Subject: Robot vacuum that also mops, 300,000 a year

Hello,

We sell home appliances online and want a round robot vacuum cleaner that also wipes hard floors with water. It is a middle-priced product, so cost matters, but returns cost us more than a few parts. Buyers send robots back when hair jams them, when they get stuck, or when something arrives loose.

It must pass under furniture 90 mm off the floor and between chair legs 400 mm apart, and weigh no more than 4.2 kg. It should drive at 0.25 m/s or more, cross door thresholds of 18 mm, stop at stairs and reach dirt along the skirting on at least one side. It must find its way by itself, and work from a phone or from the robot.

We want 2,000 Pa of suction at the fan, room for 0.3 litre (0.15 kg) of dirt, and 200 ml of water. Water must stop when the robot stops. Average draw while cleaning is 40 W, with at least 90 minutes on a charge.

It has to use our charging dock: 20 V, 1 A, two sprung contacts 82 mm apart, 53 mm behind the robot's front edge, touching its underside about 10 mm above the floor. The dock sends an infrared signal toward the robot's front. Charging may take 10 hours.

Owners must empty the dirt, change the filter, take out the main brush and remove the wet parts without tools, and clear wound hair with what is in the box. A splash on top must not kill it.

Each robot travels by parcel and must survive a 0.8 m drop in its carton. The battery must stay under 100 Wh and pass UN 38.3; the robot must meet IEC 60335-2-2.

Processes and suppliers are your choice.

Regards,
Product management

## Design

**What the floor and the parcel ask**

The working mass is set at 3.7 kg, or 36 N. The governing cases are an 18 mm threshold, a stair edge at full speed, a jammed brush and a dropped carton. At 300,000 a year, moulds pay for themselves, so the plastic pieces are moulded and small functions are built into them.

**1. A round body, 350 across and 80 high**

A D-shaped body reaches corners better, but catches them when it turns beside a wall. A round one with its wheels on the centre line turns within its own outline. The tyres are 232 apart.

For finding its way, a laser turret needs a free view above the deck. The wheel arches already reach 70 + 2 + 2 = 74 mm, so the deck can't sink to make room under 90 mm. An upward camera fits below the deck. It needs some light, which is the price.

**2. Weight ahead of the axle**

The battery lies crosswise in front, 88 mm ahead of centre, with the main board above it. The roller runs between the wheels, the bin stands over and behind it, and the fan and water tank take the rear. A battery at the rear would take weight off the front caster.

The pack is 4S2P of 18650 cells: 14.4 V × 5.2 Ah = 75 Wh, under the 100 Wh limit. At 40 W that gives 75 / 40 = 1.9 h.

**3. Wheels that hang down to find grip**

Each wheel sits on an arm 57.5 mm long that drops 28°, or 27.5 mm. A fixed axle would lose its grip as soon as the belly rides on a threshold. The extension spring pulls about 14 N on a 37 mm lever, so the tyre gets 14 × 37 / 57 = 9 N, and about 5 N at full drop. More spring would lift the body off its stops.

- **Torque needed:** even if the two wheels carried everything, they would slip at 18 N × 0.8 × 0.035 m = 0.5 N·m each. The drive gives 0.6 N·m at its peak.
- **Gearing:** three spur stages, 44/12 × 52/13 × 48/12 = 58.7. The 6,000 rpm motor could turn the wheel at about 82 rpm under load, or 0.30 m/s. The controller holds it to 68 rpm, or 0.25 m/s, because of the stairs.
- **Last gear pair:** 0.6 N·m / 19.2 mm = 31 N. On 4.8 mm of face at module 0.8 that is about 27 MPa in the acetal pinion.
- **Bearings:** a 688 and a 685 ball bearing carry the output shaft. A boss reaches into the hub to keep hair out.

**4. Slopes wherever a threshold touches**

The bottom cover rises at the front and ends in a chin from 17 to 20.4 mm above the floor, at 34°. An 18 mm edge therefore meets a slope, not the bumper. The caster fork's leading side slopes at 36° and the brush guard's front at 51°. The brush frame floats up 5.5 mm on two arms.

**5. Stopping at the stair edge**

Four cliff sensors look down. The front pair leads the caster's contact by 146 − 129 = 17 mm. With about 24 N on the drive wheels and a friction of 0.6, braking is 24 × 0.6 / 3.7 = 3.9 m/s². From 0.3 m/s that would take 12 mm, plus 3 mm for a 10 ms reaction, and leave only 2 mm. So the controller holds the robot to 0.25 m/s: 0.25² / (2 × 3.9) = 8 mm, plus 2.5 mm for the reaction, leaves 6.5 mm.

The bumper covers the front half, moves 4 mm and works two switches through sprung levers. It needs about 3 N. It senses a hit but hardly cushions it: 3 N × 4 mm is 0.012 J, against 0.12 J in the moving robot.

**6. Picking dirt up and keeping it**

The roller is 168 × 40 mm, with bristle rows and rubber blades. Bristles alone smear fine dust on hard floors; blades alone do little in carpet. Brushing with 2 N at the rim needs 0.04 N·m; the drive is rated at 0.045 and peaks at 0.25. Two stages, 7.1 to 1 together, bring the motor's 9,500 rpm down to about 1,200 under load.

The side brush reaches 80 mm, which is 8 mm past the right flank. At 48 to 1 it turns at 160 rpm, slowly enough not to throw crumbs far.

Dirt enters the bin over a riser that ends 65 mm above the floor, so it doesn't slide back out when the bin is lifted. A thin silicone gaiter joins the floating brush frame to the bin.

**7. Water only while it moves**

A wick would go on wetting the floor under a stopped robot. A small diaphragm pump feeds three outlets over the cloth's front edge instead. The tank has 0.3 mm of play upward and 0.6 mm downward, so it rests on its cloth and not on its rails.

**8. Splashes and fire**

Camera and keys stand on a closed tray in the board's shield. The tray is open at the front, so drips run off ahead of the board. Chassis and bottom cover, which enclose the battery, are PC-ABS V0; the shield is PC V0.

**Making**

- **Skins, bumper, wheel housings:** ABS, injection moulded.
- **Bin and tank:** clear ABS, so that the owner sees the level. The tank halves are welded.
- **Gears:** acetal and PA6. In the wheel and roller trains they alternate, so that unlike plastics run together.
- **Infrared window and sensor cups:** infrared-passing PC.
- **Tyres, roller blades, side brush:** TPE moulded over their cores, with no glue.
- **Seals:** foam cut on steel-rule dies.
- **Charging contacts:** stamped brass, nickel plated. The caster stem is headed steel.
- **What moulding asks:** most tall walls lean 0.6 to 1°, and mould steps that shut steel on steel lean 4°. Floors are open above the tank hooks and beside the latch barbs, which saves slides.
- **Bought:** motors, blower, pump, battery, camera, filter, bearings, switches, screws.

**Leads**

Most leads end in a plug at the edge of the main board. None runs to the upper shell, so once tank, side brush, bottom cover and bumper are off, the shell lifts away with no plug of its own to pull. Wheels, brush frame and bumper have slack loops.

**Assembly**

1. Fit cliff sensors, floor tracker, speaker and charging plates to the chassis.
2. Screw in the two finished wheel modules from below.
3. Add the side gearbox, gaiter and brush module, then intake duct and fan.
4. Add bumper switches, levers and caster.
5. Screw in main board and shield; plug in the leads while the robot is open.
6. Put in the bin, screw on the upper shell, then plug in and fit the bumper.
7. Fit the battery from below and close the bottom cover with ten screws.
8. Add roller, guard, side brush and tank.

**Check against the brief**

- **Height 90 mm:** met, 80.
- **Gap of 400 mm:** met; 350 for the body, 358 with the side brush.
- **Mass 4.2 kg:** met by estimate, 3.7.
- **Speed 0.25 m/s:** to be tested with the stairs, which leave just 0.25; the drive could do 0.30.
- **Threshold 18 mm:** to be tested, dry and with the tank on.
- **Stairs:** to be tested. At 0.25 m/s the 10.5 mm stop leaves 6.5 mm, less on a wet floor; the price is that rooms may take a fifth longer than at 0.30. That is enough down to a friction of about 0.35, and the test must include wet tiles. No sensor looks down behind the wheels, so the robot may only reverse over floor it has just crossed.
- **Skirting:** met on the right side.
- **Finding its way, phone and keys:** provided for by camera, radio and two buttons; to be tested.
- **Suction 2,000 Pa:** met at the fan, which is rated at 2,500.
- **40 W:** to be tested. At full suction I expect 25 W for the fan and about 16 W for the rest. That makes 41, just over. Throttled to 2,000 Pa, the fan should need about 18 W, or 34 in all, so the controller must hold it there for normal cleaning.
- **90 minutes:** met by calculation, 112 at 40 W with a new pack; 90 minutes allow up to 50 W.
- **Dirt 0.3 litre:** met by calculation, about 0.35 up to the riser's top.
- **Water 200 ml:** met by calculation. 245 gross, less 22 for the pump room, 12 for the outlet gutter and 7 for walls, leaves about 204. For this the tank's floor is only 1.5 mm thick: over 18,200 mm² a floor of 2 mm would take 9 ml more and leave about 195. What the tank really holds and the floor's stiffness have to be tested.
- **Water stops with the robot:** to be tested for drips. A full tank stands up to 13 mm above the outlets, and only the pump's own valves hold it back; if they leak, the outlet hose needs a sprung valve.
- **Dock:** the contacts match; docking is to be tested.
- **Battery under 100 Wh:** met, 75.
- **Charge in 10 hours:** met by calculation; 5.2 Ah / 0.8 A = 6.5 h plus the final taper.
- **No tools:** met for bin, filter, roller, tank and cloth. The side brush needs a screwdriver, and none is in the box, so hair wound behind it is a miss that stays open: pack a screwdriver, or make the brush clip on.
- **Hair:** to be tested; a comb with a blade in a narrow slot lies under the lid.
- **Splash, parcel drop, UN 38.3, IEC 60335-2-2:** to be tested. For the parcel, a foam pad holds the battery still, and the hair tool has only 0.4 mm of play under the lid. The lid itself has no catch, so the packing must hold it shut.
- **Cost:** not costed.

Three more weak spots remain. With every drive at its limit the robot draws about 9.2 A through a 10 A fuse; the fuse's time curve must be checked against the time the controller takes to stop a jam. The wheel springs need a tight force tolerance, to be worked out from the lightest load on a wheel. Some gears are fed on a running face, so those gate marks must be cut flush.

The robot can't be released until it stops safely at a stair edge at 0.25 m/s, on wet tiles too.

design.py (build123d, millimetres) builds the pieces and their assembly, and ends with product, the parts list, where each made piece names the folder of its shop programs. Its other words: bodies: what moves as one, the first standing still; joins: how the copies of a body hold; joints: a tree, each at 0 in the pose drawn; stops: copies that meet at the end of a range; couples: gears, screws, belts and cables; followers: pushed along until they touch; rolls: how it runs on the floor; springs: their two ends; cables: drawn only; order: each copy with the way it comes from, and how far; show: about six seconds of the product at work; along: threaded on before the wire is fixed; bends: pressed aside as the other moves; limbs: a latch, tab or flap that bends as part of its piece; yearly: how many are made in a year; spec: the ratings, loads, sizes and flows of such a product; drives: what moves each axis; tools: tool points with their payload. Part 1 of 5:

FILE: design.py
"""Round robot vacuum and mop with an upward camera. It drives toward -x; its right side is +y."""

import math

from build123d import *


SIDES = (-1, 1)  # left, right
DRAFT, FINE_DRAFT = 1, 0.6  # degrees; the finer one on tall walls and on the skin
SHUT_OFF = 4  # degrees that a step of a mould's parting leans
THICK, WALL, THIN = 3.5, 2.5, 2  # chassis and deck; covers; gear cases and ducts
THICK_ROUND, WALL_ROUND, THIN_ROUND, RIB_ROUND = 1.5, 1.25, 1, 0.7  # in the inside corners of each, and at the roots of thin ribs
KNEE_ROUND = 3  # inside the blunt corners of the brush's tunnels
SCREW_PILOT, SCREW_HOLE, SCREW_BOSS, SCREW_SINK = 2.05, 2.9, 6, 5.8  # tapping screw 2.6 x 8
SMALL_PILOT, SMALL_HOLE, SMALL_BOSS, SMALL_SINK = 1.75, 2.5, 5.4, 4.8  # tapping screw 2.2 x 6.5
TINY_PILOT, TINY_BOSS = 1.35, 4.2  # tapping screw 1.7 x 10
BOARD_T = 1.6

# Skin
BODY_R, HEIGHT, RIM_R, RIM_BEVEL_Z = 175, 80, 167.5, 78
SKIRT_Z, STRIP_TOP = 21.5, 31.5  # lower edge of the side wall; seam above the bumper's strip
DECK_R, DECK_TOP = 162, 78.5
DECK_Z = DECK_TOP - WALL  # underside of lid and panel, floor of the groove
ROOF_Z = DECK_Z - THICK  # underside of the upper shell
SEAM_X, SEAM_GAP = -66, 1
CAMERA_X, KEY_PITCH, KEY_D = -88, 23, 17
KEYS = [(CAMERA_X - n * KEY_PITCH, 0) for n in (1, 2)]
BAND_Z, BAND_H, BAND_T, BAND_END, BAND_CORNER = 57.5, 20, 2.2, -16, 2.5  # the dark window
BUMPER_END, SHELL_START, SHELL_SLANT = 1.5, 8, 52  # the rear wall starts with a slant, degrees
LEDGE_R = 168.3  # the shell's ledge under the bumper's lip

# Bumper
BUMP = 4
NOSE_R = 166  # the body behind the bumper: a circle set back by the bumper's travel
NOSE_SPLIT = 44  # where the chassis's front wall meets the shell's skirt
BUMPER_IN, BAND_BACK, SENSOR_SEAT, SENSOR_SLOT = 172.6, 171, 170.6, 6
STRIP_SCREW_R, STRIP_SCREW_ANGLES = 170.2, (-74, -48, -16, 16, 48, 74)
EYE_ANGLES = (-52, -25, 25, 52, 78)  # infrared pairs, toward the right; the last one follows walls
MULLIONS = (-108, -36, 36, 108)
TAB_PEGS, TAB_W, TAB_T = [(-135, s * 62) for s in SIDES], 12, 2.2
GUIDE_X, GUIDE_L, GUIDE_Y, GUIDE_LAP, GUIDE_TOP = -14, 11, 171, 4, 32.5  # a lug on each flank guides an end of the bumper
GUIDE_Z = TAB_ROOF = SKIRT_Z + TAB_T + 0.25
BAFFLE_W, BAFFLE_H, BAFFLE_T, BAFFLE_AT = 3, 5.6, 3, -0.3  # black foam between the lamp and the sensor of each infrared pair
LEVER_X, LEVER_Y, LEVER_Z, LEVER_H, LEVER_T, LEVER_POST = -136, 36, 34, 7, 3, 5.4
LEVER_TIP, LEVER_TIP_R = (-11, 42), 2.5
LEVER_MID = LEVER_Z + LEVER_H / 2
LEVER_SPRING_Y, LEVER_SPRING_D, LEVER_SPRING_WIRE, LEVER_SPRING_COILS, LEVER_SPRING_L, LEVER_SPRING_FREE = 66, 6, 0.45, 9, 20, 26
BUMP_SWITCH = (-126.7, 49)

# Chassis and bottom cover
FLOOR_Z = 19
FLOOR_TOP = FLOOR_Z + THICK
TAIL_R, TAIL_WALL_Z, BIN_WELL_Z, RIB_Z, RIB_T = 172.2, 68, 62, 58, 2.6
BELLY_Z, BELLY_T, BELLY_R, BELLY_END = 10, 2.8, 150, 52
BELLY_TOP, BELLY_RIM, COVER_SEAT = BELLY_Z + BELLY_T, 17, 15
CHIN_R, CHIN_Z, CHIN_TOP, CHIN_END = 171, 20.4, 21, -80  # the cover's slope runs on, ahead of the chassis and up to the bumper's strip, and rides onto thresholds
COVER_SCREWS = [(x, s * y) for x, y in ((-78, 97), (-48, 12), (44, 138), (44, 60)) for s in SIDES]
POSTS, POST_D, POST_TOP = [(x, s * y) for x, y in ((-128, 86), (62, 138), (135, 88)) for s in SIDES], 11, 60
PACK_X, PACK_L, PACK_W, PACK_Z = -88, 135, 38, BELLY_TOP  # 4S2P of 18650 cells
BAY_TOP = PACK_Z + PACK_W + 1.4
CHUTE_X, CHUTE_Y0, CHUTE_Y1 = -53.5, -12, 38  # beside the bay: room for the pack's leads, and for the fingers that plug them in
CLIFFS = [(x, s * y, -s * turn) for x, y, turn in ((-146, 39, 14.5), (-11, 154.6, 90)) for s in SIDES]
CLIFF_CUPS = [(x, y, turn + flip) for (x, y, turn), flip in zip(CLIFFS, (0, 180, 180, 0))]  # each turned so that its ear finds room
CLIFF_L, CLIFF_W, CLIFF_Z, CLIFF_BOARD_Z, CLIFF_EAR, CLIFF_PANE, CLIFF_WALL = 24, 12, 14.5, 19.5, 15.3, 1.3, 2.4
EYE_L, EYE_W, EYE_T, EYE_MOUTH = 20, 9, 1.2, -3  # the board of one infrared pair; its socket opens along it, toward +x
PLATES, PLATE_W, PLATE_T, PLATE_RISE, PLATE_HOLES, PLATE_BRIM = [(-122, s * 41) for s in SIDES], 16, 0.46, 5.5, 13, 16.5
PLATE_Z = BELLY_Z - 0.4
TRACKER, TRACKER_HOLES, TRACKER_Z = (-99, -100), 12, 26
SPEAKER_AT = (154, -46, 50)
MAGNET_AT, MAGNET_Z, REED_AT, REED_L, REED_T = (56, 90), 70.3, (56, 101.7), 16, 2.8  # the magnet's axis lies along the reed

# Boards
MAIN_X0, MAIN_X1, MAIN_HALF, MAIN_CORNER, MAIN_Z = -144, -56, 68, 16, 56
PLUG_Z = MAIN_Z + BOARD_T + 2.4
PLUGS = {  # sockets on the main board's edges; each faces out
    "left wheel": (MAIN_X1, -41.5), "roller": (MAIN_X1, -27.3), "pump": (MAIN_X1, -17), "speaker": (MAIN_X1, -3.7), "bin": (MAIN_X1, 3.7), "fan": (MAIN_X1, 14), "right wheel": (MAIN_X1, 41.5),
    "left bump": (MAIN_X0, -41), "left front cliff": (MAIN_X0, -32), "charging": (MAIN_X0, -21.5), "bumper": (MAIN_X0, -8), "buttons": (MAIN_X0, 19), "right front cliff": (MAIN_X0, 32), "right bump": (MAIN_X0, 41),
    "tracker": (-119, -MAIN_HALF), "left side cliff": (-107.5, -MAIN_HALF), "left drop": (-98.5, -MAIN_HALF), "side brush": (-119, MAIN_HALF), "right side cliff": (-107.5, MAIN_HALF), "right drop": (-98.5, MAIN_HALF),
}
DOCK_EYE, CAMERA_SOCKET = (MAIN_X0 + 3.5, 5), (-70.4, 0)
PACK_PLUG, PACK_PITCH = (-61, 26.8), 3.96  # JST VH, 10 A; it stands under the board, in the chute
ROLLER_PEG = (MAIN_X1 - 3.1, PLUGS["roller"][1])  # the peg of the roller's socket, Molex Micro-Fit 43650
MAIN_SCREWS = [(x, s * y) for x, y in ((-116, 33), (-60.5, 56)) for s in SIDES]
SHIELD_T, SHIELD_RIM, SHIELD_TOP = 1.8, 65, 70.6
TRAY_X, TRAY_HALF = CAMERA_X + 9, 19  # the shield's closed tray, which carries button board and camera
MOUNT_Z = 68.4  # upper face of the button board and the camera bracket
KEY_BOARD = (CAMERA_X - 1.5 * KEY_PITCH, 0)
KEY_BOARD_L, KEY_BOARD_W, KEY_TRAVEL, KEY_PLAY, KEY_FLANGE_Z = 42, 30, 0.25, 0.25, 75  # the play lies between stem and switch
KEY_SEAL_T, KEY_SEAL_W, KEY_SEAL_Z, BEZEL_Z = 2, 1.6, 73.6, 74.8
KEY_TAB_W, KEY_TAB_Y = 2.6, 10.5  # a tab on each button's flange takes the gate, outside the seal
KEY_SCREWS = [(KEY_BOARD[0], s * 11) for s in SIDES]
CAMERA_SCREWS, CAMERA_PINS = [(CAMERA_X, s * 13) for s in SIDES], [(CAMERA_X + 6, s * 11) for s in SIDES]
PANEL_SCREWS, PANEL_BOSS_Z = [(x, s * y) for x, y in ((-152, 18), (-84, 116)) for s in SIDES], 69.5

# Lid hinge
HINGE_X, HINGE_Y, HINGE_Z, HINGE_W, HINGE_EYE, HINGE_PIN, LID_OPEN = -77, 76.3, 73.8, 8.4, 2, 16, 100
NECK_IN, NECK_OUT, TOE_R, GUSSET_L, GUSSET_H = 11.8, 18.2, 22, 28, 5  # radii about the pin; the ribs that tie a neck to the lid
LID_STOP = (HINGE_X + NECK_OUT + 0.6, DECK_Z - GUSSET_H - 0.3 - WALL)  # (x, z) of the shell's edge that the toe meets

# Wheel modules. An arm's own frame: origin on the motor's face, x toward the axle, z outboard.
WHEEL_R, WHEEL_W, TRACK, RIM_D, TYRE_GAP = 35, 18, 232, 60, 2
ARM_Y, ARM_RISE, ARM_DROP, ARM_DEPTH = 126, 6, 28, 13
WHEEL_TRAIN = [(0.5, 12, 44), (0.6, 13, 52), (0.8, 12, 48)]  # module, pinion, wheel
BARREL_D, BARREL_JOURNAL, BARREL_L, TRUNNION_D = 30, 28, 25, 8
ARM_END_R = 22.6
ARM_SCREWS = [(x, s * y) for x, y in ((17, 15), (75, 16.5)) for s in SIDES]
HORN_R, HORN_LEAN, HORN_T, HORN_PEG_R = 38, -10, 4, 35
HOUSING_X0, HOUSING_X1, HOUSING_Y0, HOUSING_Y1, HOUSING_ROOF = -75.5, 39.5, 102, 146.2, 57.7
HOUSING_SCREWS = [(44.5, 112), (16, 150.7), (-80, 127)]  # they hold the module in the chassis, from below
CAP_SCREWS, CAP_Z, MODULE_PLAY = [(-78.5, 108), (-44, 149.2)], FLOOR_Z + 0.2, 0.3  # the cap that closes the arm's two bearings
SPRING_D, SPRING_WIRE, SPRING_COILS, SPRING_FREE, SPRING_END = 7, 0.8, 45, 53, 24  # the free length lies inside the hooks; the coils stand just apart
DROP_SWITCH, HORN_STOP_X = (-38.2, 128), -44.1
BEARINGS, SEAT_RIB = {"688": (8, 10.6, 16, 5), "685": (5, 6.9, 11, 5), "6701": (12, 13.8, 18, 4)}, 4  # bore, inner ring, outside, width; length of the ribs in their seats
HEX_AF, SHAFT_END = 6.6, -16  # the output shaft's hexagon and its end, in the arm's frame

# Caster
CASTER_X, CASTER_TRAIL, CASTER_R, CASTER_W, CASTER_AXLE = -135, 6, 10, 18, 3
FORK_R, FORK_ROOF, WELL_R, WELL_TOP, STEM_D, STEM_L = 21, 22.4, 23, 32, 5, 22
CASTER_AXLE_L, AXLE_BARB, AXLE_RAMP = 30, 0.45, 35  # a sprung clip holds each end of the axle; its barb's back leans so many degrees
AXLE_CLIP_Y, AXLE_CLIP_W, AXLE_CLIP_T, AXLE_CLIP_GAP, AXLE_CLIP_Z, AXLE_CLIP_H = 12.4, 2.6, 1.5, 1.4, 8, 6.5
PROW_X, PROW_SLOPE = -8.5, 36  # the fork's leading side rises from here at so many degrees, and rides onto thresholds

# Brush module. Its gearbox's own frame: origin on the motor's face, x toward the roller, z outboard.
ROLLER_X, ROLLER_Y, ROLLER_R, ROLLER_L, CORE_D, CORE_L, VEE = -6, 3, 20, 168, 22, 162, 6
RIDGE_R, RIDGE_W, BRISTLE_D, BRISTLE_GRIP, BRISTLE_L, BRISTLE_TIP, BRISTLE_PITCH, BRISTLE_COUNT = 13, 4.4, 2, 0.04, 10, 2.8, 5.6, 26  # tufts in each of the two rows
ROLLER_TRAIN = [(0.6, 14, 50), (0.8, 17, 34)]
ROLLER_BOSS_D, ROLLER_BOSS_Z = 22, -1.2  # round the drive end's bearing
FLOAT_X, FLOAT_Z, FLOAT_Y, FLOAT_ARM_W, ARM_NOTCH = -62, 16, 77, 6, 9
FLOAT, FLOAT_DROP = 5.6, 0.6  # degrees up and down from a level floor; one degree is 1 mm at the roller
TUNNEL_R, TUNNEL_Z, GUARD_Z, CATCH_Z = 21.5, 7, 4.5, 18
TUNNEL_Y0, TUNNEL_Y1 = ROLLER_Y - ROLLER_L / 2 - 1, ROLLER_Y + ROLLER_L / 2 + 1
BRUSH_DEPTH, BRUSH_SLOPE = 12.5, 45
BRUSH_SCREWS = [(12, -17.8), (12, 17.8), (52, 13.5)]
CAP_W, CAP_L = 14, 7
LATCH_Y, LIP_T, LIP_Z, LIP_TIP = 50, 1.2, 0.6, (11, 16.4)  # the lip's tip and bend lie so far behind the roller's axis
LIP_STUDS, LIP_STUD_D = [s * y for y in (10, 42, 59, 76) for s in SIDES], 1.6
WIRE_Y, WIRE_D, WIRE_HALF, WIRE_BEND, WIRE_Z = 28, 1, 20, 1.5, 1.6
RAMP_TIP, RAMP_KNEE, RAMP_EDGE = (ROLLER_X - 29.3, BELLY_Z), (ROLLER_X - 25.7, 5.6), 1.2  # (x, z) on the guard's sloping front, by which a threshold lifts the frame; width of its top edge
RUNNER_W, RUNNER_Z = 2, 2.2  # a runner ahead of each wire leads the threshold under it
HUMP_TOP, HUMP_SLOPE, HUMP_T = 49.8, 55, 2.2  # inside of the hump over the brush; its slope is the plane x + z = HUMP_SLOPE
INLET_X, INLET_W, INLET_HALF = 11, 9.2, 40  # the hole in the frame's slope
GAITER_T, GAITER_FOLD, GAITER_FLANGE, GAITER_HOLE = 0.6, 3, (13.5, 48), 44.2  # wall; depth of the folds; half width and half length of the flange; half length of the hole in the hump

# Side brush
SIDE_AT, SIDE_REACH, SIDE_ARM_TURN = (-99, 103), 80, 97  # the tufts sweep 8 beyond the flank
SIDE_TRAIN = [(0.5, 12, 40), (0.5, 12, 40), (0.5, 12, 52)]
SIDE_BENDS = (225, -31, 65)  # the way from each shaft to the next, from the output to the motor
SIDE_SCREWS = [(-88, 119), (-112, 77.5), (-83, 81)]
SIDE_DEPTH, SIDE_HUB_Z, SIDE_HUB_TOP, SIDE_HUB_R, SIDE_SHAFT_D, SIDE_SHAFT_END = 14.3, 4, 11, 6.2, 7, 6.5
PIN_SLOT = 0.4  # so much longer than wide

# Bin, air path and tank
BIN_X0, BIN_X1, BIN_HALF, BIN_TOP, BIN_LIP = -19, 77.6, 98, 72.6, 1.5
BIN_CHAMFER_Z, BIN_CATCH_Z, RISER_TOP, RISER_T = 65.5, 59.5, 65, 1.6  # the dirt enters over the riser's top, and can't slide back
GRIP_X, GRIP_L, GRIP_BAR, GRIP_W, GRIP_DEPTH, GRIP_WALL = 30, 24, 12, 19, 12, 1.6  # two finger wells in the door, either side of a bar
DOOR_Z, DOOR_HINGE, DOOR_EAR_Y, DOOR_EAR_W, DOOR_OPEN = 73.6, (82.5, 73), 91, 5, 122
FILTER_HALF, FILTER_T, FILTER_Z, FILTER_H, FILTER_GAP = 66, 9, 29, 41.9, 2  # the gap holds 3 of foam
DUCT_X, DUCT_HALF, DUCT_FOOT, DUCT_ROOF, DUCT_TOP = 78.7, 72, FLOOR_TOP + 1, 40, 70
DUCT_SCREWS = [(96, -44), (96, 58), (143, 25)]
FAN_AT, FAN_Z, FAN_H, FAN_EYE = (123, 25), 42, 20, 32
FAN_EARS, FAN_EAR_Z, SPOUT_W, SPOUT_END = [(7, 39), (-23, -33)], 50, 18, 33
TANK_X, TANK_R, TANK_HALF, TANK_Z, TANK_TOP, TANK_WALL, TANK_FLOOR, TANK_RAIL = 54, 172, 110, 4, 18.7, 2, 1.5, 116  # the floor is thinner than the walls, for 200 ml
HOOKS, HOOK_L, HOOK_LIP = (64, 96), 16, TANK_TOP - TANK_WALL - 0.6  # the tank floats on its cloth, between the floor and the lips
CLIP_ROOT, CLIP_W, CLIP_BEND = 86, 2.9, 3  # the latches' arms end at CLIP_ROOT, and bend so many degrees
CLOTH_T, TAPE_T, TAPE_W, TAPE_L, SKID_L, SKID_Z = 2, 1, 20, 104, 3, 1.4  # hooks and loops are 2 thick when mated; a skid shields the cloth's edge
PUMP_AT, CONTACT_AT, FILLER_AT = (86, -90), (104, -84), (140, 50)
HOSE_Y, HOSE_Z, HOSE_D, HOSE_BORE, HOSE_SEAT = PUMP_AT[1] - 8, TANK_Z + TANK_FLOOR + 7, 4, 2, 3.6

# Cleaning tool, under the lid
TOOL_AT, TOOL_L, TOOL_W, TOOL_T, TOOL_Z = (106, -61), 74, 17, 3.4, 72.2


# ---- Outlines and moulded features

def polar(r, degrees, about=(0, 0)):
    return about[0] + r * math.cos(math.radians(degrees)), about[1] + r * math.sin(math.radians(degrees))


def lean(height, draft=DRAFT):
    """How far a drafted wall leans over that height."""
    return abs(height) * math.tan(math.radians(draft))


def belt(circles, inset=0.0, z=0.0):
    """The outline that a belt takes round circles (x, y, r), counter-clockwise; a negative r is an inside corner."""
    rings = [(Vector(x, y, z), r - inset) for x, y, r in circles]
    if len(rings) == 1:
        return Wire.make_circle(rings[0][1], Plane(rings[0][0]))
    normals = []
    for (a, ra), (b, rb) in zip(rings, rings[1:] + rings[:1]):
        normals.append(math.atan2((b - a).Y, (b - a).X) - math.acos((ra - rb) / (b - a).length))
    on = lambda ring, t: ring[0] + Vector(math.cos(t), math.sin(t)) * ring[1]
    edges = []
    for k, ring in enumerate(rings):
        start, end = normals[k - 1], normals[k]
        turn = (end - start) % math.tau if ring[1] > 0 else -((start - end) % math.tau)
        edges.append(Edge.make_three_point_arc(on(ring, start), on(ring, start + turn / 2), on(ring, end)))
        edges.append(Edge.make_line(on(ring, end), on(rings[(k + 1) % len(rings)], end)))
    return Wire(edges)


def cornered(points, r):
    """The circles that round a polygon's corners with r."""
    if sum(a[0] * b[1] - b[0] * a[1] for a, b in zip(points, points[1:] + points[:1])) < 0:
        points = points[::-1]
    circles = []
    for before, here, after in zip(points[-1:] + points, points, points[1:] + points[:1]):
        u, v = ((Vector(p) - Vector(here)).normalized() for p in (before, after))
        centre = Vector(here) + (u + v) * (r / u.cross(v).length)
        circles.append((centre.X, centre.Y, r if v.cross(u).Z > 0 else -r))
    return circles


def oblong(x0, x1, y0, y1, r=1.0):
    return cornered([(x0, y0), (x1, y0), (x1, y1), (x0, y1)], r)


def rib(a, b, width):
    return [(*a, width / 2), (*b, width / 2)]


def rounds(points, d):
    return [[(x, y, d / 2)] for x, y in points]


def inside(circles, wall):
    return [(x, y, r - wall) for x, y, r in circles]


def moved(circles, x, y, turn=0):
    return [(*polar(math.hypot(u, v), math.degrees(math.atan2(v, u)) + turn, (x, y)), r) for u, v, r in circles]


def drafted(circles, z0, z1, draft=DRAFT):
    """A solid that has this outline at z0 and narrows toward z1."""
    if not draft:
        return Solid.extrude(Face(belt(circles, 0, z0)), Vector(0, 0, z1 - z0))
    return Solid.make_loft([belt(circles, 0, z0), belt(circles, lean(z1 - z0, draft), z1)], ruled=True)


def pad(outlines, z0, z1, draft=DRAFT, mode=Mode.ADD):
    """Walls, ribs and bosses, from their root at z0."""
    add([drafted(outline, z0, z1, draft) for outline in outlines], mode=mode)


def pocket(outlines, z0, z1, draft=DRAFT):
    """Pockets and windows, from their mouth at z0."""
    pad(outlines, z0, z1, draft, Mode.SUBTRACT)


def holes(points, d, z0, z1):
    pocket(rounds(points, d), z0, z1, 0)


def profile(points, plane=Plane.XZ):
    """A sketch through points (u, v); a third number rounds that corner."""
    with BuildSketch(plane) as sketch:
        corners = [p[:2] for p in points]
        turning = sum(a[0] * b[1] - b[0] * a[1] for a, b in zip(corners, corners[1:] + corners[:1]))
        Polygon(*(corners if turning > 0 else corners[::-1]), align=None)
        for u, v, r in (p for p in points if len(p) > 2):
            fillet(sketch.vertices().sort_by_distance((u, v, 0))[0], r)
    return sketch.sketch


def turned(points, x=0, y=0):
    """A solid of revolution through points (r, z), about an upright axis."""
    return Pos(x, y) * Solid.revolve(profile(points).face(), 360, Axis.Z)


def across(points, y0, y1):
    """A solid with the side view (x, z), from y0 to y1."""
    return Solid.extrude(profile(points, Plane.XZ.offset(-y0)).face(), Vector(0, y1 - y0, 0))


def block(x0, x1, y0, y1, z0, z1):
    return Solid.make_box(abs(x1 - x0), abs(y1 - y0), abs(z1 - z0), Plane((min(x0, x1), min(y0, y1), min(z0, z1))))


def rod(x, z, d, y0, y1):
    """A cylinder along y."""
    return Solid.make_cylinder(d / 2, abs(y1 - y0), Plane((x, min(y0, y1), z), z_dir=(0, 1, 0)))


def cradle(x, z, d, y0, y1, to):
    """A round seat along y, open with draft toward the height 'to'."""
    flare, way = lean(to - z, 2), math.copysign(1, to - z)
    with BuildSketch(Plane.XZ.offset(-y0)) as seat:
        with BuildLine():
            ThreePointArc((x - d / 2, z), (x, z - way * d / 2), (x + d / 2, z))
            Polyline((x + d / 2, z), (x + d / 2 + flare, to), (x - d / 2 - flare, to), (x - d / 2, z))
        make_face()
    return Solid.extrude(seat.sketch.face(), Vector(0, y1 - y0, 0))


def inside_corners(solid):
    """The sharp inside edges of a piece."""
    sides = {}
    for face in solid.faces():
        for edge in face.edges():
            sides.setdefault(edge, []).append((face, edge))
    pairs = [pair for pair in sides.values() if len(pair) == 2]
    return ShapeList(edge for (a, edge), (b, _) in pairs if a.normal_at(edge @ 0.5).cross(b.normal_at(edge @ 0.5)).dot(edge % 0.5) < -0.5)


def level(edges, *heights):
    """Those of the edges that lie flat at one of these heights."""
    return ShapeList(edge for edge in edges if any(all(abs((edge @ t).Z - z) < 0.01 for t in (0, 0.5, 1)) for z in heights))


def upright(edges):
    return ShapeList(edge for edge in edges if abs((edge % 0.5).Z) > 0.9)


def eased(solid, r, *heights):
    """The solid with its edges at these heights rounded."""
    return solid.fillet(r, level(solid.edges(), *heights))


def footed(outline, z0, z1, r, draft=FINE_DRAFT):
    """A wall or boss from its root at z0, which runs out into the floor with a round of r."""
    floor = drafted(inside(outline, -2 * r), z0, z0 - math.copysign(1, z1 - z0), 0)
    whole = floor.fuse(drafted(outline, z0, z1, draft))
    return whole.fillet(r, level(inside_corners(whole), z0)) - floor


def centres(stage):
    module, pinion, wheel = stage
    return module * (pinion + wheel) / 2


def ratio(train):
    return math.prod(wheel / pinion for _, pinion, wheel in train)


ALONG_X = Plane.YZ  # sketches (y, z) for what a mould draws along x
FAR = 400

# Sizes that follow from the others
ARM_PINS = [(sum(map(centres, WHEEL_TRAIN[:n])), 0) for n in (1, 2)]
ARM_L = sum(map(centres, WHEEL_TRAIN))
PIVOT_X, PIVOT_Z = polar(-ARM_L, ARM_RISE, (0, WHEEL_R))
HORN_TIP = polar(HORN_R, 90 - HORN_LEAN, (PIVOT_X, PIVOT_Z))
SPRING_Y, SPRING_START = ARM_Y + ARM_DEPTH + HORN_T / 2, HORN_TIP[0] + 3.4
BRUSH_PIN, BRUSH_L = centres(ROLLER_TRAIN[0]), sum(map(centres, ROLLER_TRAIN))
BRUSH_MOTOR = polar(BRUSH_L, 180 - BRUSH_SLOPE, (ROLLER_X, ROLLER_R))
SIDE_SHAFTS = [SIDE_AT]  # output, second gear, first gear, motor
for stage, way in zip(SIDE_TRAIN[::-1], SIDE_BENDS):
    SIDE_SHAFTS.append(polar(centres(stage), way, SIDE_SHAFTS[-1]))
STRIP_SCREWS = [polar(STRIP_SCREW_R, 180 - a) for a in STRIP_SCREW_ANGLES]
NOSE = [(BUMP, 0, NOSE_R)]
CLIFF_SCREWS = [polar(CLIFF_EAR, turn + 90, (x, y)) for x, y, turn in CLIFF_CUPS]
FRAME_SLOPE = ROLLER_X + ROLLER_R + (TUNNEL_R + THIN) * math.sqrt(2)  # x + z on the brush frame's slope, on the hump and under the bin
HUMP_SEAT = HUMP_SLOPE + HUMP_T * math.sqrt(2)
BIN_SLOPE = HUMP_SEAT + 2.1
GAITER = Location(Plane((INLET_X, ROLLER_Y, FRAME_SLOPE - INLET_X), x_dir=(1, 0, -1), z_dir=(1, 0, 1)))  # it stands square on the slopes
RISER_X = INLET_X + (BIN_SLOPE - FRAME_SLOPE) / 2
FRAME_REST = BELLY_TOP + lean(ROLLER_X - 30 - FLOAT_X, FLOAT_DROP)  # underside of the brush frame's arms


# ---- Skin

def behind(x):
    return block(x, FAR, -FAR, FAR, -FAR, FAR)


def tail_region(inset=0.0, draft=FINE_DRAFT):
    """All that lies behind the slanted ends of the rear wall."""
    start = polar(-5.5, 90 - SHELL_SLANT, (SHELL_START, RIM_R))
    end = polar(30, 90 - SHELL_SLANT, start)
    half = [start, end, (FAR / 2, end[1])]
    outline = cornered(half + [(x, -y) for x, y in half[::-1]], 3.5)
    return drafted(inside(moved(outline, -lean(HEIGHT - FLOOR_Z, FINE_DRAFT), 0), inset), FLOOR_Z - 1, HEIGHT + 1, draft)


def rim_points(outer):
    """The rim's section, from the groove over the top to the side wall."""
    return [(RIM_R, HEIGHT + 0.2, 0.8), (outer, RIM_BEVEL_Z, 3)]


def band(grow=0.0, outer=BODY_R):
    """The dark window's shape; its edges flare outward, for the mould."""
    half, flare = BAND_H / 2 + grow, 0.06 * (outer - BODY_R)
    ring = turned([(BODY_R - BAND_T, BAND_Z - half + 0.06 * BAND_T), (outer, BAND_Z - half - flare), (outer, BAND_Z + half + flare), (BODY_R - BAND_T, BAND_Z + half - 0.06 * BAND_T)])
    ends = [(-FAR, BAND_Z - half - 0.1), (BAND_END + grow, BAND_Z - half - 0.1, BAND_CORNER + grow), (BAND_END + grow, BAND_Z + half + 0.1, BAND_CORNER + grow), (-FAR, BAND_Z + half + 0.1)]
    return ring & across(ends, -FAR, FAR)


def bumper_inside():
    """The bumper's inner face, from its lower edge to its lip; it steps in behind the window."""
    low, high = BAND_Z - BAND_H / 2 - 1.5, BAND_Z + BAND_H / 2 + 1.5
    return [(BUMPER_IN, STRIP_TOP), (BUMPER_IN, low - 1.5), (BAND_BACK, low), (BAND_BACK, high), (BUMPER_IN, high + 1.5), (BUMPER_IN, DECK_Z + 0.3, THIN_ROUND), (RIM_R, DECK_Z + 1.5)]


def make_bumper():
    slot = [(BAND_BACK - 2, BAND_Z - SENSOR_SLOT / 2 + 0.4), (BODY_R, BAND_Z - SENSOR_SLOT / 2 - 0.8), (BODY_R, BAND_Z + SENSOR_SLOT / 2 + 0.8), (BAND_BACK - 2, BAND_Z + SENSOR_SLOT / 2 - 0.4)]
    within = turned([(0, 0), (BUMPER_IN + 1, 0), (BUMPER_IN + 1, HEIGHT), (0, HEIGHT)])
    with BuildPart() as bumper:
        revolve(profile([*bumper_inside(), *rim_points(BODY_R), (BODY_R, STRIP_TOP)]), Axis.Z)
        add(behind(BUMPER_END), mode=Mode.SUBTRACT)
        add(band(0.15, BODY_R + 0.2), mode=Mode.SUBTRACT)
        with Locations(*[Rot(0, 0, -a) for a in EYE_ANGLES]):  # flat seats for the infrared boards
            add(block(-SENSOR_SEAT, -BAND_BACK - 0.6, -12.5, 12.5, BAND_Z - 7, BAND_Z + 7))
            add([block(EYE_T - SENSOR_SEAT, -BODY_R, -30, 30, BAND_Z + s * (EYE_W / 2 + 0.1), BAND_Z + s * (EYE_W / 2 + 1.7)) & drafted([(0, 0, BAND_BACK + 0.6)], 0, HEIGHT, 0) for s in SIDES])  # and rails that locate them
        mullions = [ALONG_X * drafted(oblong(y - 3, y + 3, 0, HEIGHT, 2.8), -100, -BODY_R - 1, FINE_DRAFT) for y in MULLIONS]
        add(turned(slot).cut(behind(BAND_END - 7), *mullions), mode=Mode.SUBTRACT)  # the sensors look out here
        add(ALONG_X * drafted(oblong(-10, 10, BAND_Z, BAND_Z + 7, 2), -BODY_R - 1, 3 - BAND_BACK), mode=Mode.SUBTRACT)  # and the dock receiver here
        for x, y in STRIP_SCREWS:  # blocks for the strip's screws
            lug = ALONG_X * drafted(oblong(y - SMALL_BOSS / 2, y + SMALL_BOSS / 2, STRIP_TOP - 3, STRIP_TOP + 6.6, 0.8), x + SMALL_BOSS / 2, x - 25, -FINE_DRAFT)
            add((lug & within) - block(-FAR, FAR, -FAR, FAR, 0, STRIP_TOP))
        holes(STRIP_SCREWS, SMALL_PILOT, STRIP_TOP, STRIP_TOP + 5.3)
        for s in SIDES:  # ribs that push the levers
            y = s * (LEVER_Y + LEVER_TIP[1])
            add(ALONG_X * drafted(oblong(y - 4, y + 4, LEVER_MID - 1, LEVER_MID + 1, 0.5), LEVER_X + LEVER_TIP[0] - LEVER_TIP_R, -BODY_R, -DRAFT) & within)
            rail = oblong(*sorted((s * (GUIDE_Y - GUIDE_LAP + 0.6), s * FAR)), GUIDE_TOP + 0.45, GUIDE_TOP + 2.2, 0.5)  # it runs over the chassis's lug
            add(ALONG_X * drafted(rail, BUMPER_END, -50, -FINE_DRAFT) & within)
    return bumper.part


def make_window():
    with BuildPart() as window:
        add(band())
        add(block(0.2 - BODY_R, BAND_T - 0.2 - BODY_R, -6, 6, BAND_Z, BAND_Z + BAND_H / 2))  # a flat for the gate
    return window.part


def make_bumper_strip():
    flange = SKIRT_Z + TAB_T
    with BuildPart() as strip:
        revolve(profile([(BUMPER_IN - 3.3, SKIRT_Z), (BODY_R - 0.4, SKIRT_Z, 1.2), (BODY_R - 0.2, STRIP_TOP - 0.4), (BODY_R - 0.6, STRIP_TOP), (BUMPER_IN, STRIP_TOP), (BUMPER_IN - 0.2, flange), (BUMPER_IN - 3.3, flange)]), Axis.Z)
        add([block(-40, 10, s * (GUIDE_Y - GUIDE_LAP), s * FAR, SKIRT_Z, flange) & drafted([(0, 0, BUMPER_IN - 1)], 0, HEIGHT, 0) for s in SIDES])  # tongues under the chassis's lugs
        add(behind(BUMPER_END), mode=Mode.SUBTRACT)
        pad(rounds(STRIP_SCREWS, SMALL_SINK + 2.6), SKIRT_Z, STRIP_TOP)
        pocket(rounds(STRIP_SCREWS, SMALL_SINK + 0.3), SKIRT_Z, STRIP_TOP - THIN)
        holes(STRIP_SCREWS, SMALL_HOLE, SKIRT_Z, STRIP_TOP)
        for x, y in TAB_PEGS:  # slotted guide tabs
            add(drafted(rib((-BODY_R, y), (x, y), TAB_W), SKIRT_Z, flange, 0) & drafted([(0, 0, BUMPER_IN - 1)], 0, HEIGHT, 0))
            pocket([rib((x - BUMP + 0.15, y), (x - 0.15, y), SCREW_BOSS + 0.3)], SKIRT_Z, flange, 0)
    return strip.part


def deck_plate(x0, x1):
    """What the front panel and the lid are cut from: a disc with a rounded upper edge."""
    disc = turned([(0, DECK_Z), (DECK_R, DECK_Z), (DECK_R - 0.05, DECK_TOP, 1), (0, DECK_TOP)])
    return disc & across([(x0, DECK_Z - 1), (x1, DECK_Z - 1), (x1, DECK_TOP - 0.3), (x1 - 0.6, DECK_TOP + 0.3), (x0 + 0.6, DECK_TOP + 0.3), (x0, DECK_TOP - 0.3)], -FAR, FAR)


def make_front_panel():
    with BuildPart() as panel:
        add(deck_plate(-FAR, SEAM_X - SEAM_GAP / 2))
        holes([(CAMERA_X, 0), *KEYS], KEY_D + 0.4, DECK_Z, DECK_TOP)
        pad(rounds(PANEL_SCREWS, SCREW_BOSS), DECK_Z, PANEL_BOSS_Z)
        holes(PANEL_SCREWS, SCREW_PILOT, PANEL_BOSS_Z, DECK_Z + 0.3)
        keepers = [s * HINGE_Y + t * (HINGE_W + HINGE_PIN + 1) / 4 for s in SIDES for t in SIDES]
        pad([oblong(HINGE_X - 0.8, HINGE_X + 0.8, y - 1.3, y + 1.3, 0.3) for y in keepers], DECK_Z, HINGE_Z + 1.1)  # they keep the hinge pins down
    return panel.part


def goose_neck(y):
    """A hinge arm that swings round the panel's edge; its leg ends in a toe, which meets the shell when the lid is open."""
    pivot, stop = (HINGE_X, HINGE_Z), Vector(LID_STOP) - Vector(HINGE_X, HINGE_Z)
    beside = lambda r: math.degrees(math.asin(HINGE_EYE / r))  # from the leg's middle to its face, at that radius
    leg = math.degrees(math.atan2(stop.Y, stop.X)) - beside(stop.length) - LID_OPEN
    knee, heel = leg + beside(NECK_IN), leg + beside(NECK_OUT)
    with BuildSketch(Plane.XZ.offset(-y + HINGE_W)) as side:
        with BuildLine():
            Polyline(polar(NECK_IN, 0, pivot), (HINGE_X + NECK_IN, DECK_Z + 0.5), (HINGE_X + NECK_OUT + 0.1, DECK_Z + 0.5), polar(NECK_OUT, 0, pivot))
            ThreePointArc(polar(NECK_OUT, 0, pivot), polar(NECK_OUT, heel / 2, pivot), polar(NECK_OUT, heel, pivot))
            Polyline(polar(NECK_OUT, heel, pivot), polar(TOE_R, leg + beside(TOE_R), pivot), polar(TOE_R, leg - 11, pivot), polar(HINGE_EYE, leg - 90, pivot))
            ThreePointArc(polar(HINGE_EYE, leg - 90, pivot), polar(HINGE_EYE, leg + 180, pivot), polar(HINGE_EYE, leg + 90, pivot))
            Line(polar(HINGE_EYE, leg + 90, pivot), polar(NECK_IN, knee, pivot))
            ThreePointArc(polar(NECK_IN, knee, pivot), polar(NECK_IN, knee / 2, pivot), polar(NECK_IN, 0, pivot))
        make_face()
    cheeks = drafted(oblong(HINGE_X - 20, HINGE_X + 30, y - HINGE_W / 2, y + HINGE_W / 2), DECK_TOP, HINGE_Z - TOE_R, FINE_DRAFT)
    return Solid.extrude(side.sketch.face(), Vector(0, 2 * HINGE_W, 0)) & cheeks


def make_lid():
    root = HINGE_X + NECK_OUT
    taper = across([(root - 4, DECK_TOP), (root - 4, DECK_Z - GUSSET_H), (root + 4, DECK_Z - GUSSET_H), (root + GUSSET_L, DECK_Z - 0.8), (root + GUSSET_L, DECK_TOP)], -FAR, FAR)
    with BuildPart() as lid:
        add(deck_plate(SEAM_X + SEAM_GAP / 2, FAR))
        add([goose_neck(s * HINGE_Y) for s in SIDES])
        gussets = both_ribs([((root - 2, y), (root + GUSSET_L - 1, y)) for y in (HINGE_Y - 3.3, HINGE_Y, HINGE_Y + 3.3)], 1.5)
        add([drafted(gusset, DECK_Z, DECK_Z - GUSSET_H - 1, FINE_DRAFT) & taper for gusset in gussets])
        middle, pivot, face = (NECK_IN + NECK_OUT) / 2, (HINGE_X, HINGE_Z), HINGE_Y + HINGE_W / 2
        cores = [rib(polar(middle, -a, pivot), polar(middle, -a - 18, pivot), 2.4) for a in range(8, 120, 33)]
        add([Plane.XZ * drafted(core, s * face, s * (face - HINGE_W + 2.4)) for core in cores for s in SIDES], mode=Mode.SUBTRACT)  # the necks are cored from the side
        add(rod(HINGE_X, HINGE_Z, 1.98, -FAR, FAR), mode=Mode.SUBTRACT)
    return lid.part


def hinge_lanes(x0, x1):
    """The room in the shell for each neck and its ribs, between x0 and x1."""
    return [oblong(x0, x1, s * HINGE_Y - HINGE_W / 2 - 0.3, s * HINGE_Y + HINGE_W / 2 + 0.3, 0.5) for s in SIDES]


def neck_slots():
    return [drafted(lane, DECK_Z, LID_STOP[1], FINE_DRAFT) for lane in hinge_lanes(HINGE_X - 16, LID_STOP[0])]


def shell_room():
    """The room under the upper shell."""
    wall_top = BUMPER_IN - lean(DECK_Z - SKIRT_Z, FINE_DRAFT)
    tail = turned([(0, SKIRT_Z - 1), (BUMPER_IN, SKIRT_Z - 1), (wall_top, DECK_Z + 0.3, THIN_ROUND), (RIM_R + 2.3, DECK_Z + 1.2, RIB_ROUND), (RIM_R + 2.2, ROOF_Z), (0, ROOF_Z)]) & tail_region(2.4)
    return tail.fuse(eased(drafted(inside(NOSE, 2.4), SKIRT_Z - 1, ROOF_Z, FINE_DRAFT), THICK_ROUND, ROOF_Z))


def grille_slots():
    """Exhaust and speaker slots in the rear wall, (y0, y1, z)."""
    middle = FAN_Z + FAN_H / 2
    exhaust = [(y, y + 12, middle + 4.4 * n) for y in (-20, -6, 8) for n in range(-2, 3)]
    return exhaust + [(SPEAKER_AT[1] - 10, SPEAKER_AT[1] + 10, middle + 4.4 * n) for n in range(-2, 3)]


def bin_opening():
    """With a notch for the door's latch at the front, and one for a finger at each side."""
    front, side = BIN_X0 - BIN_LIP - 0.2, BIN_HALF + BIN_LIP + 0.6
    half = [(front - 13, 16), (front, 22), (front, side), (18, side), (20, side + 13), (35, side + 13), (37, side), (DOOR_HINGE[0] + 5, side)]
    return cornered(half + [(u, -v) for u, v in half[::-1]], 1.5)


def make_upper_shell():
    wall_top = BODY_R - lean(RIM_BEVEL_Z - SKIRT_Z, FINE_DRAFT)
    hinges = [s * HINGE_Y for s in SIDES]
    front, side = BIN_X0 - BIN_LIP - 1.25, BIN_HALF + BIN_LIP + 1.2
    with BuildPart() as shell:
        add(turned([(0, SKIRT_Z), (0, DECK_Z), (RIM_R - 0.1, DECK_Z), *rim_points(wall_top), (BODY_R, SKIRT_Z + 3), (BODY_R - 1.2, SKIRT_Z)]) & tail_region())
        add(drafted(inside(NOSE, -lean(ROOF_Z - NOSE_SPLIT, FINE_DRAFT)), ROOF_Z, NOSE_SPLIT, FINE_DRAFT) - behind(SHELL_START + 2))  # skirt behind the bumper
        add(drafted([(0, 0, LEDGE_R)], ROOF_Z, DECK_Z, 0))
        add(drafted([(0, 0, LEDGE_R)], ROOF_Z, SKIRT_Z, -SHUT_OFF) & tail_region(draft=0))  # a land under the ledge; the mould's step follows its leaning edge
        add(shell_room(), mode=Mode.SUBTRACT)
        # What follows lies under the lid and the panel, or at the rear
        pad(rounds(POSTS, SCREW_BOSS + 0.6), ROOF_Z, POST_TOP)
        pocket(rounds(POSTS, SCREW_PILOT + 0.05), POST_TOP, ROOF_Z, FINE_DRAFT)
        pad([rib((front, s * 24), (front, s * (side - 3)), 2) for s in SIDES], ROOF_Z, ROOF_Z - 6.5)  # collar that holds the bin against the filter's seal
        pocket([bin_opening()], DECK_Z, ROOF_Z, 0)
        pocket([oblong(-14, 14, *sorted((s * (HOUSING_Y0 - 0.5), s * (ARM_Y + 4.5)))) for s in SIDES], ROOF_Z, 2 * WHEEL_R + TYRE_GAP + THIN + 0.3, 20)  # over the wheels' arches
        stiffeners = [((92, y), (math.sqrt(RIM_R ** 2 - y ** 2), y)) for y in (18, 58, 104)] + [((x, 0.1), (x, math.sqrt(RIM_R ** 2 - x ** 2))) for x in (92, 120)] + [((x, 22), (x, 118)) for x in (-50,)] + [((-104, 72), (-104, 120))]
        pad(both_ribs(stiffeners, 1.8), ROOF_Z, ROOF_Z - 4)
        tray = moved(oblong(-TOOL_W / 2 - 0.4, TOOL_W / 2 + 0.4, -TOOL_L / 2 - 0.4, TOOL_L / 2 + 0.4, 3), *TOOL_AT)
        pad([inside(tray, -WALL)], ROOF_Z, TOOL_Z - WALL)
        pocket([tray], DECK_Z, TOOL_Z)  # the cleaning tool lies here
        pad([oblong(HINGE_X - 3.2, HINGE_X + 3.2, y - HINGE_PIN / 2 - 2.2, y + HINGE_PIN / 2 + 2.2) for y in hinges], ROOF_Z, HINGE_Z - 2.8)
        troughs = hinge_lanes(HINGE_X, LID_STOP[0] + GUSSET_L)  # the lid's ribs lie in them; their floors stop the lid
        pad([inside(trough, -WALL) for trough in troughs], ROOF_Z, LID_STOP[1])
        pocket(troughs, DECK_Z, LID_STOP[1] + WALL, FINE_DRAFT)
        add(neck_slots(), mode=Mode.SUBTRACT)
        add([cradle(HINGE_X, HINGE_Z, 2.2, y - HINGE_PIN / 2 - 0.3, y + HINGE_PIN / 2 + 0.3, DECK_TOP) for y in hinges], mode=Mode.SUBTRACT)
        pad(rounds(PANEL_SCREWS, SCREW_BOSS + 4), ROOF_Z, PANEL_BOSS_Z - THIN)
        pocket(rounds(PANEL_SCREWS, SCREW_BOSS + 0.4), DECK_Z, PANEL_BOSS_Z)
        holes(PANEL_SCREWS, SCREW_HOLE, PANEL_BOSS_Z - THIN, DECK_Z)
        holes(KEYS, KEY_D + 2.6, KEY_SEAL_Z, DECK_Z)
        pocket([oblong(x - KEY_TAB_W / 2 - 0.4, x + KEY_TAB_W / 2 + 0.4, y, y + KEY_TAB_Y + 1, 0.5) for x, y in KEYS], DECK_Z, KEY_SEAL_Z)  # for the buttons' tabs
        holes([(CAMERA_X, 0)], KEY_D + 2.6, BEZEL_Z, DECK_Z)
        holes([(CAMERA_X, 0), *KEYS], 12, ROOF_Z, DECK_Z)
        add([ALONG_X * drafted(rib((y0 + 1.1, z), (y1 - 1.1, z), 2.4), BODY_R + 1, 155) for y0, y1, z in grille_slots()], mode=Mode.SUBTRACT)
        pocket([oblong(-BODY_R, -150, -14, 14)], NOSE_SPLIT, BAND_Z + 6.5)  # for the dock receiver and the bumper's lead
    return shell.part


def make_button():
    r, stem = KEY_D / 2 - 0.1, MOUNT_Z + 5 + KEY_PLAY
    with BuildPart() as button:  # its seal presses the flange up under the panel; the switch ends its travel
        revolve(profile([(0, stem), (0.9, stem), (1, DECK_TOP - 2, 0.4), (r - 1.5, DECK_TOP - 2, 0.4), (r - 1.4, KEY_FLANGE_Z), (r + 1.1, KEY_FLANGE_Z), (r + 1.1, DECK_Z), (r, DECK_Z), (r - 0.05, DECK_TOP, 0.5), (0, DECK_TOP)]), Axis.Z)
        pad([oblong(-KEY_TAB_W / 2, KEY_TAB_W / 2, r + 0.4, KEY_TAB_Y, 0.3)], KEY_FLANGE_Z, DECK_Z)
    return button.part


def make_button_seal():
    """A narrow foam ring under the button's flange keeps spilt water out and gives way to a finger."""
    outer = KEY_D + 2.2
    return make_ring(outer, outer - 2 * KEY_SEAL_W, KEY_SEAL_T)

def make_camera_bezel():
    r = KEY_D / 2 + 0.1
    with BuildPart() as bezel:  # a stepped funnel with a lead-in for the lens, and a seat for the glass
        revolve(profile([(4.6, BEZEL_Z), (r + 1, BEZEL_Z), (r + 1, DECK_Z), (r, DECK_Z), (r - 0.05, DECK_TOP), (7.3, DECK_TOP), (7.3, DECK_TOP - 0.6), (6.2, DECK_TOP - 0.6), (5.6, DECK_TOP - 1.4), (5, DECK_TOP - 1.4), (4, DECK_Z + 0.2), (4, DECK_Z - 0.4)]), Axis.Z)
    return bezel.part


def make_camera_glass():
    with BuildPart() as glass:
        pad(rounds([(0, 0)], 14), DECK_TOP - 0.6, DECK_TOP - 0.1, 0)
    return glass.part


# ---- Chassis and bottom cover

def hump(wall=0.0):
    """The side view of the tunnel in which the brush frame floats."""
    slope, top = HUMP_SLOPE + wall * math.sqrt(2), HUMP_TOP + wall
    front = ROLLER_X - 29.5 - wall
    knees = [(front + 0.5, top - 11 - 0.4 * wall), (front + 11.5 + 0.4 * wall, top), (slope - top, top)]
    return [(front, FLOOR_Z), *[knee if wall else (*knee, KNEE_ROUND) for knee in knees], (slope - FLOOR_Z, FLOOR_Z)]


def inlet(grow=0.0, x=INLET_X, y=ROLLER_Y, width=INLET_W):
    """The dirt's way from the brush into the bin."""
    half = [(x - width / 2, INLET_HALF - 6), (x + width / 2, INLET_HALF)]
    return inside(cornered([(u, y + v) for u, v in half] + [(u, y - v) for u, v in half[::-1]], 3.5), -grow)


def bay(wall=0.0):
    return inside(oblong(PACK_X - PACK_W / 2 - 1, PACK_X + PACK_W / 2 + 1, -PACK_L / 2 - 0.8, PACK_L / 2 + 0.8, 2.2), -wall)


def chute(wall=0.0):
    return inside(oblong(PACK_X + PACK_W / 2 - 2, CHUTE_X, CHUTE_Y0, CHUTE_Y1, 2), -wall)


def cliff_outline():
    return oblong(-CLIFF_W / 2, CLIFF_W / 2, -CLIFF_L / 2, CLIFF_L / 2, 2)


def cliff_flange():
    return oblong(-CLIFF_W / 2, CLIFF_W / 2, -CLIFF_L / 2 - 1.5, CLIFF_L / 2 + 1.5, 2)


def duct_outline():
    x = DUCT_X + 4
    return [(x, 4 - DUCT_HALF, 4), (DUCT_X + 14, 6 - DUCT_HALF, 6), (FAN_AT[0] + 4, FAN_AT[1], 25), (FAN_AT[0] + 7, DUCT_HALF - 8, 8), (x, DUCT_HALF - 4, 4)]


def tab_rooms():
    return [rib((-BODY_R, y), (x + BUMP + 0.3, y), TAB_W + 0.8) for x, y in TAB_PEGS]


def chassis_hollows(wall=0.0):
    """The rooms that open downward: battery bay and chute, caster well, tab pockets, cores of the posts, brush tunnel."""
    roofed = [(bay(), BAY_TOP), ([(CASTER_X, 0, WELL_R)], WELL_TOP)]
    rooms = [(chute(), BAY_TOP + THICK)] + [(room, TAB_ROOF) for room in tab_rooms()]
    cores = [(POSTS, POST_D - 4, POST_TOP - WALL), (MAIN_SCREWS, 3.4, MAIN_Z - 9), (DUCT_SCREWS, SCREW_SINK, FLOOR_TOP + 0.1), (mirrored([(LEVER_X, LEVER_Y)]), 4, LEVER_Z - 2)]
    return [
        *[eased(drafted(inside(room, -wall), FLOOR_Z, top + wall), WALL_ROUND, top + wall) for room, top in roofed],
        *[drafted(inside(room, -wall), FLOOR_Z, top + wall) for room, top in rooms],
        *[drafted(bore, FLOOR_Z, top, FINE_DRAFT) for places, d, top in cores for bore in rounds(places, d + 2 * wall)],
        across(hump(wall), -HOUSING_Y0, HOUSING_Y0) & drafted(oblong(-60, 60, -HOUSING_Y0 - 2, HOUSING_Y0 - 2.2 + wall), FLOOR_Z, HEIGHT, FINE_DRAFT),
    ]


def hook_windows(outward=0.0):
    """The floor is open above each of the tank's hooks, so that the mould needs no slide."""
    return [oblong(x - 0.3, x + HOOK_L + 0.3, *sorted((s * (TANK_RAIL - 2.2), s * (TANK_RAIL + 0.3 + outward))), 0.3) for x in HOOKS for s in SIDES]


def module_opening(side):
    """What a wheel module passes through: its housing, its motor, its bearing cap."""
    motor = oblong(PIVOT_X - 14.5, PIVOT_X + 14.5, *sorted((side * 83.6, side * (HOUSING_Y0 + 8))))
    corner = oblong(HOUSING_X0 - MODULE_PLAY, PIVOT_X, *sorted((side * (HOUSING_Y0 - MODULE_PLAY), side * (HOUSING_Y0 + 8))), 0.5)
    return [inside(housing_outline(side), -MODULE_PLAY), motor, corner, *[inside(ear, -MODULE_PLAY) for ear in cap_ears(side)]]


def ear_sockets():
    return [drafted(inside(ear, -MODULE_PLAY - lean(FLOOR_TOP + WALL - FLOOR_Z)), FLOOR_Z, FLOOR_TOP + WALL) for s in SIDES for ear in housing_ears(s)]


def mirrored(points):
    return [(x, s * y) for s in SIDES for x, y in points]


def both_ribs(lines, width):
    return [rib((a[0], s * a[1]), (b[0], s * b[1]), width) for a, b in lines for s in SIDES]


def on_tail(u):
    """Where a rib along x or y meets the middle of the rear wall."""
    return math.sqrt((TAIL_R - 1.8) ** 2 - u ** 2)


def switch_seats(places, z):
    """A microswitch stands on a peg in its outer hole, and is screwed through its inner one."""
    outer, inner = ([(x, y + t * math.copysign(SWITCH_PITCH / 2, y)) for x, y in places] for t in (1, -1))
    pad(rounds(outer, SWITCH_HOLE - 0.1), z, z + 3, 0)
    pocket(rounds(inner, TINY_PILOT + 0.05), z, z - 5, FINE_DRAFT)
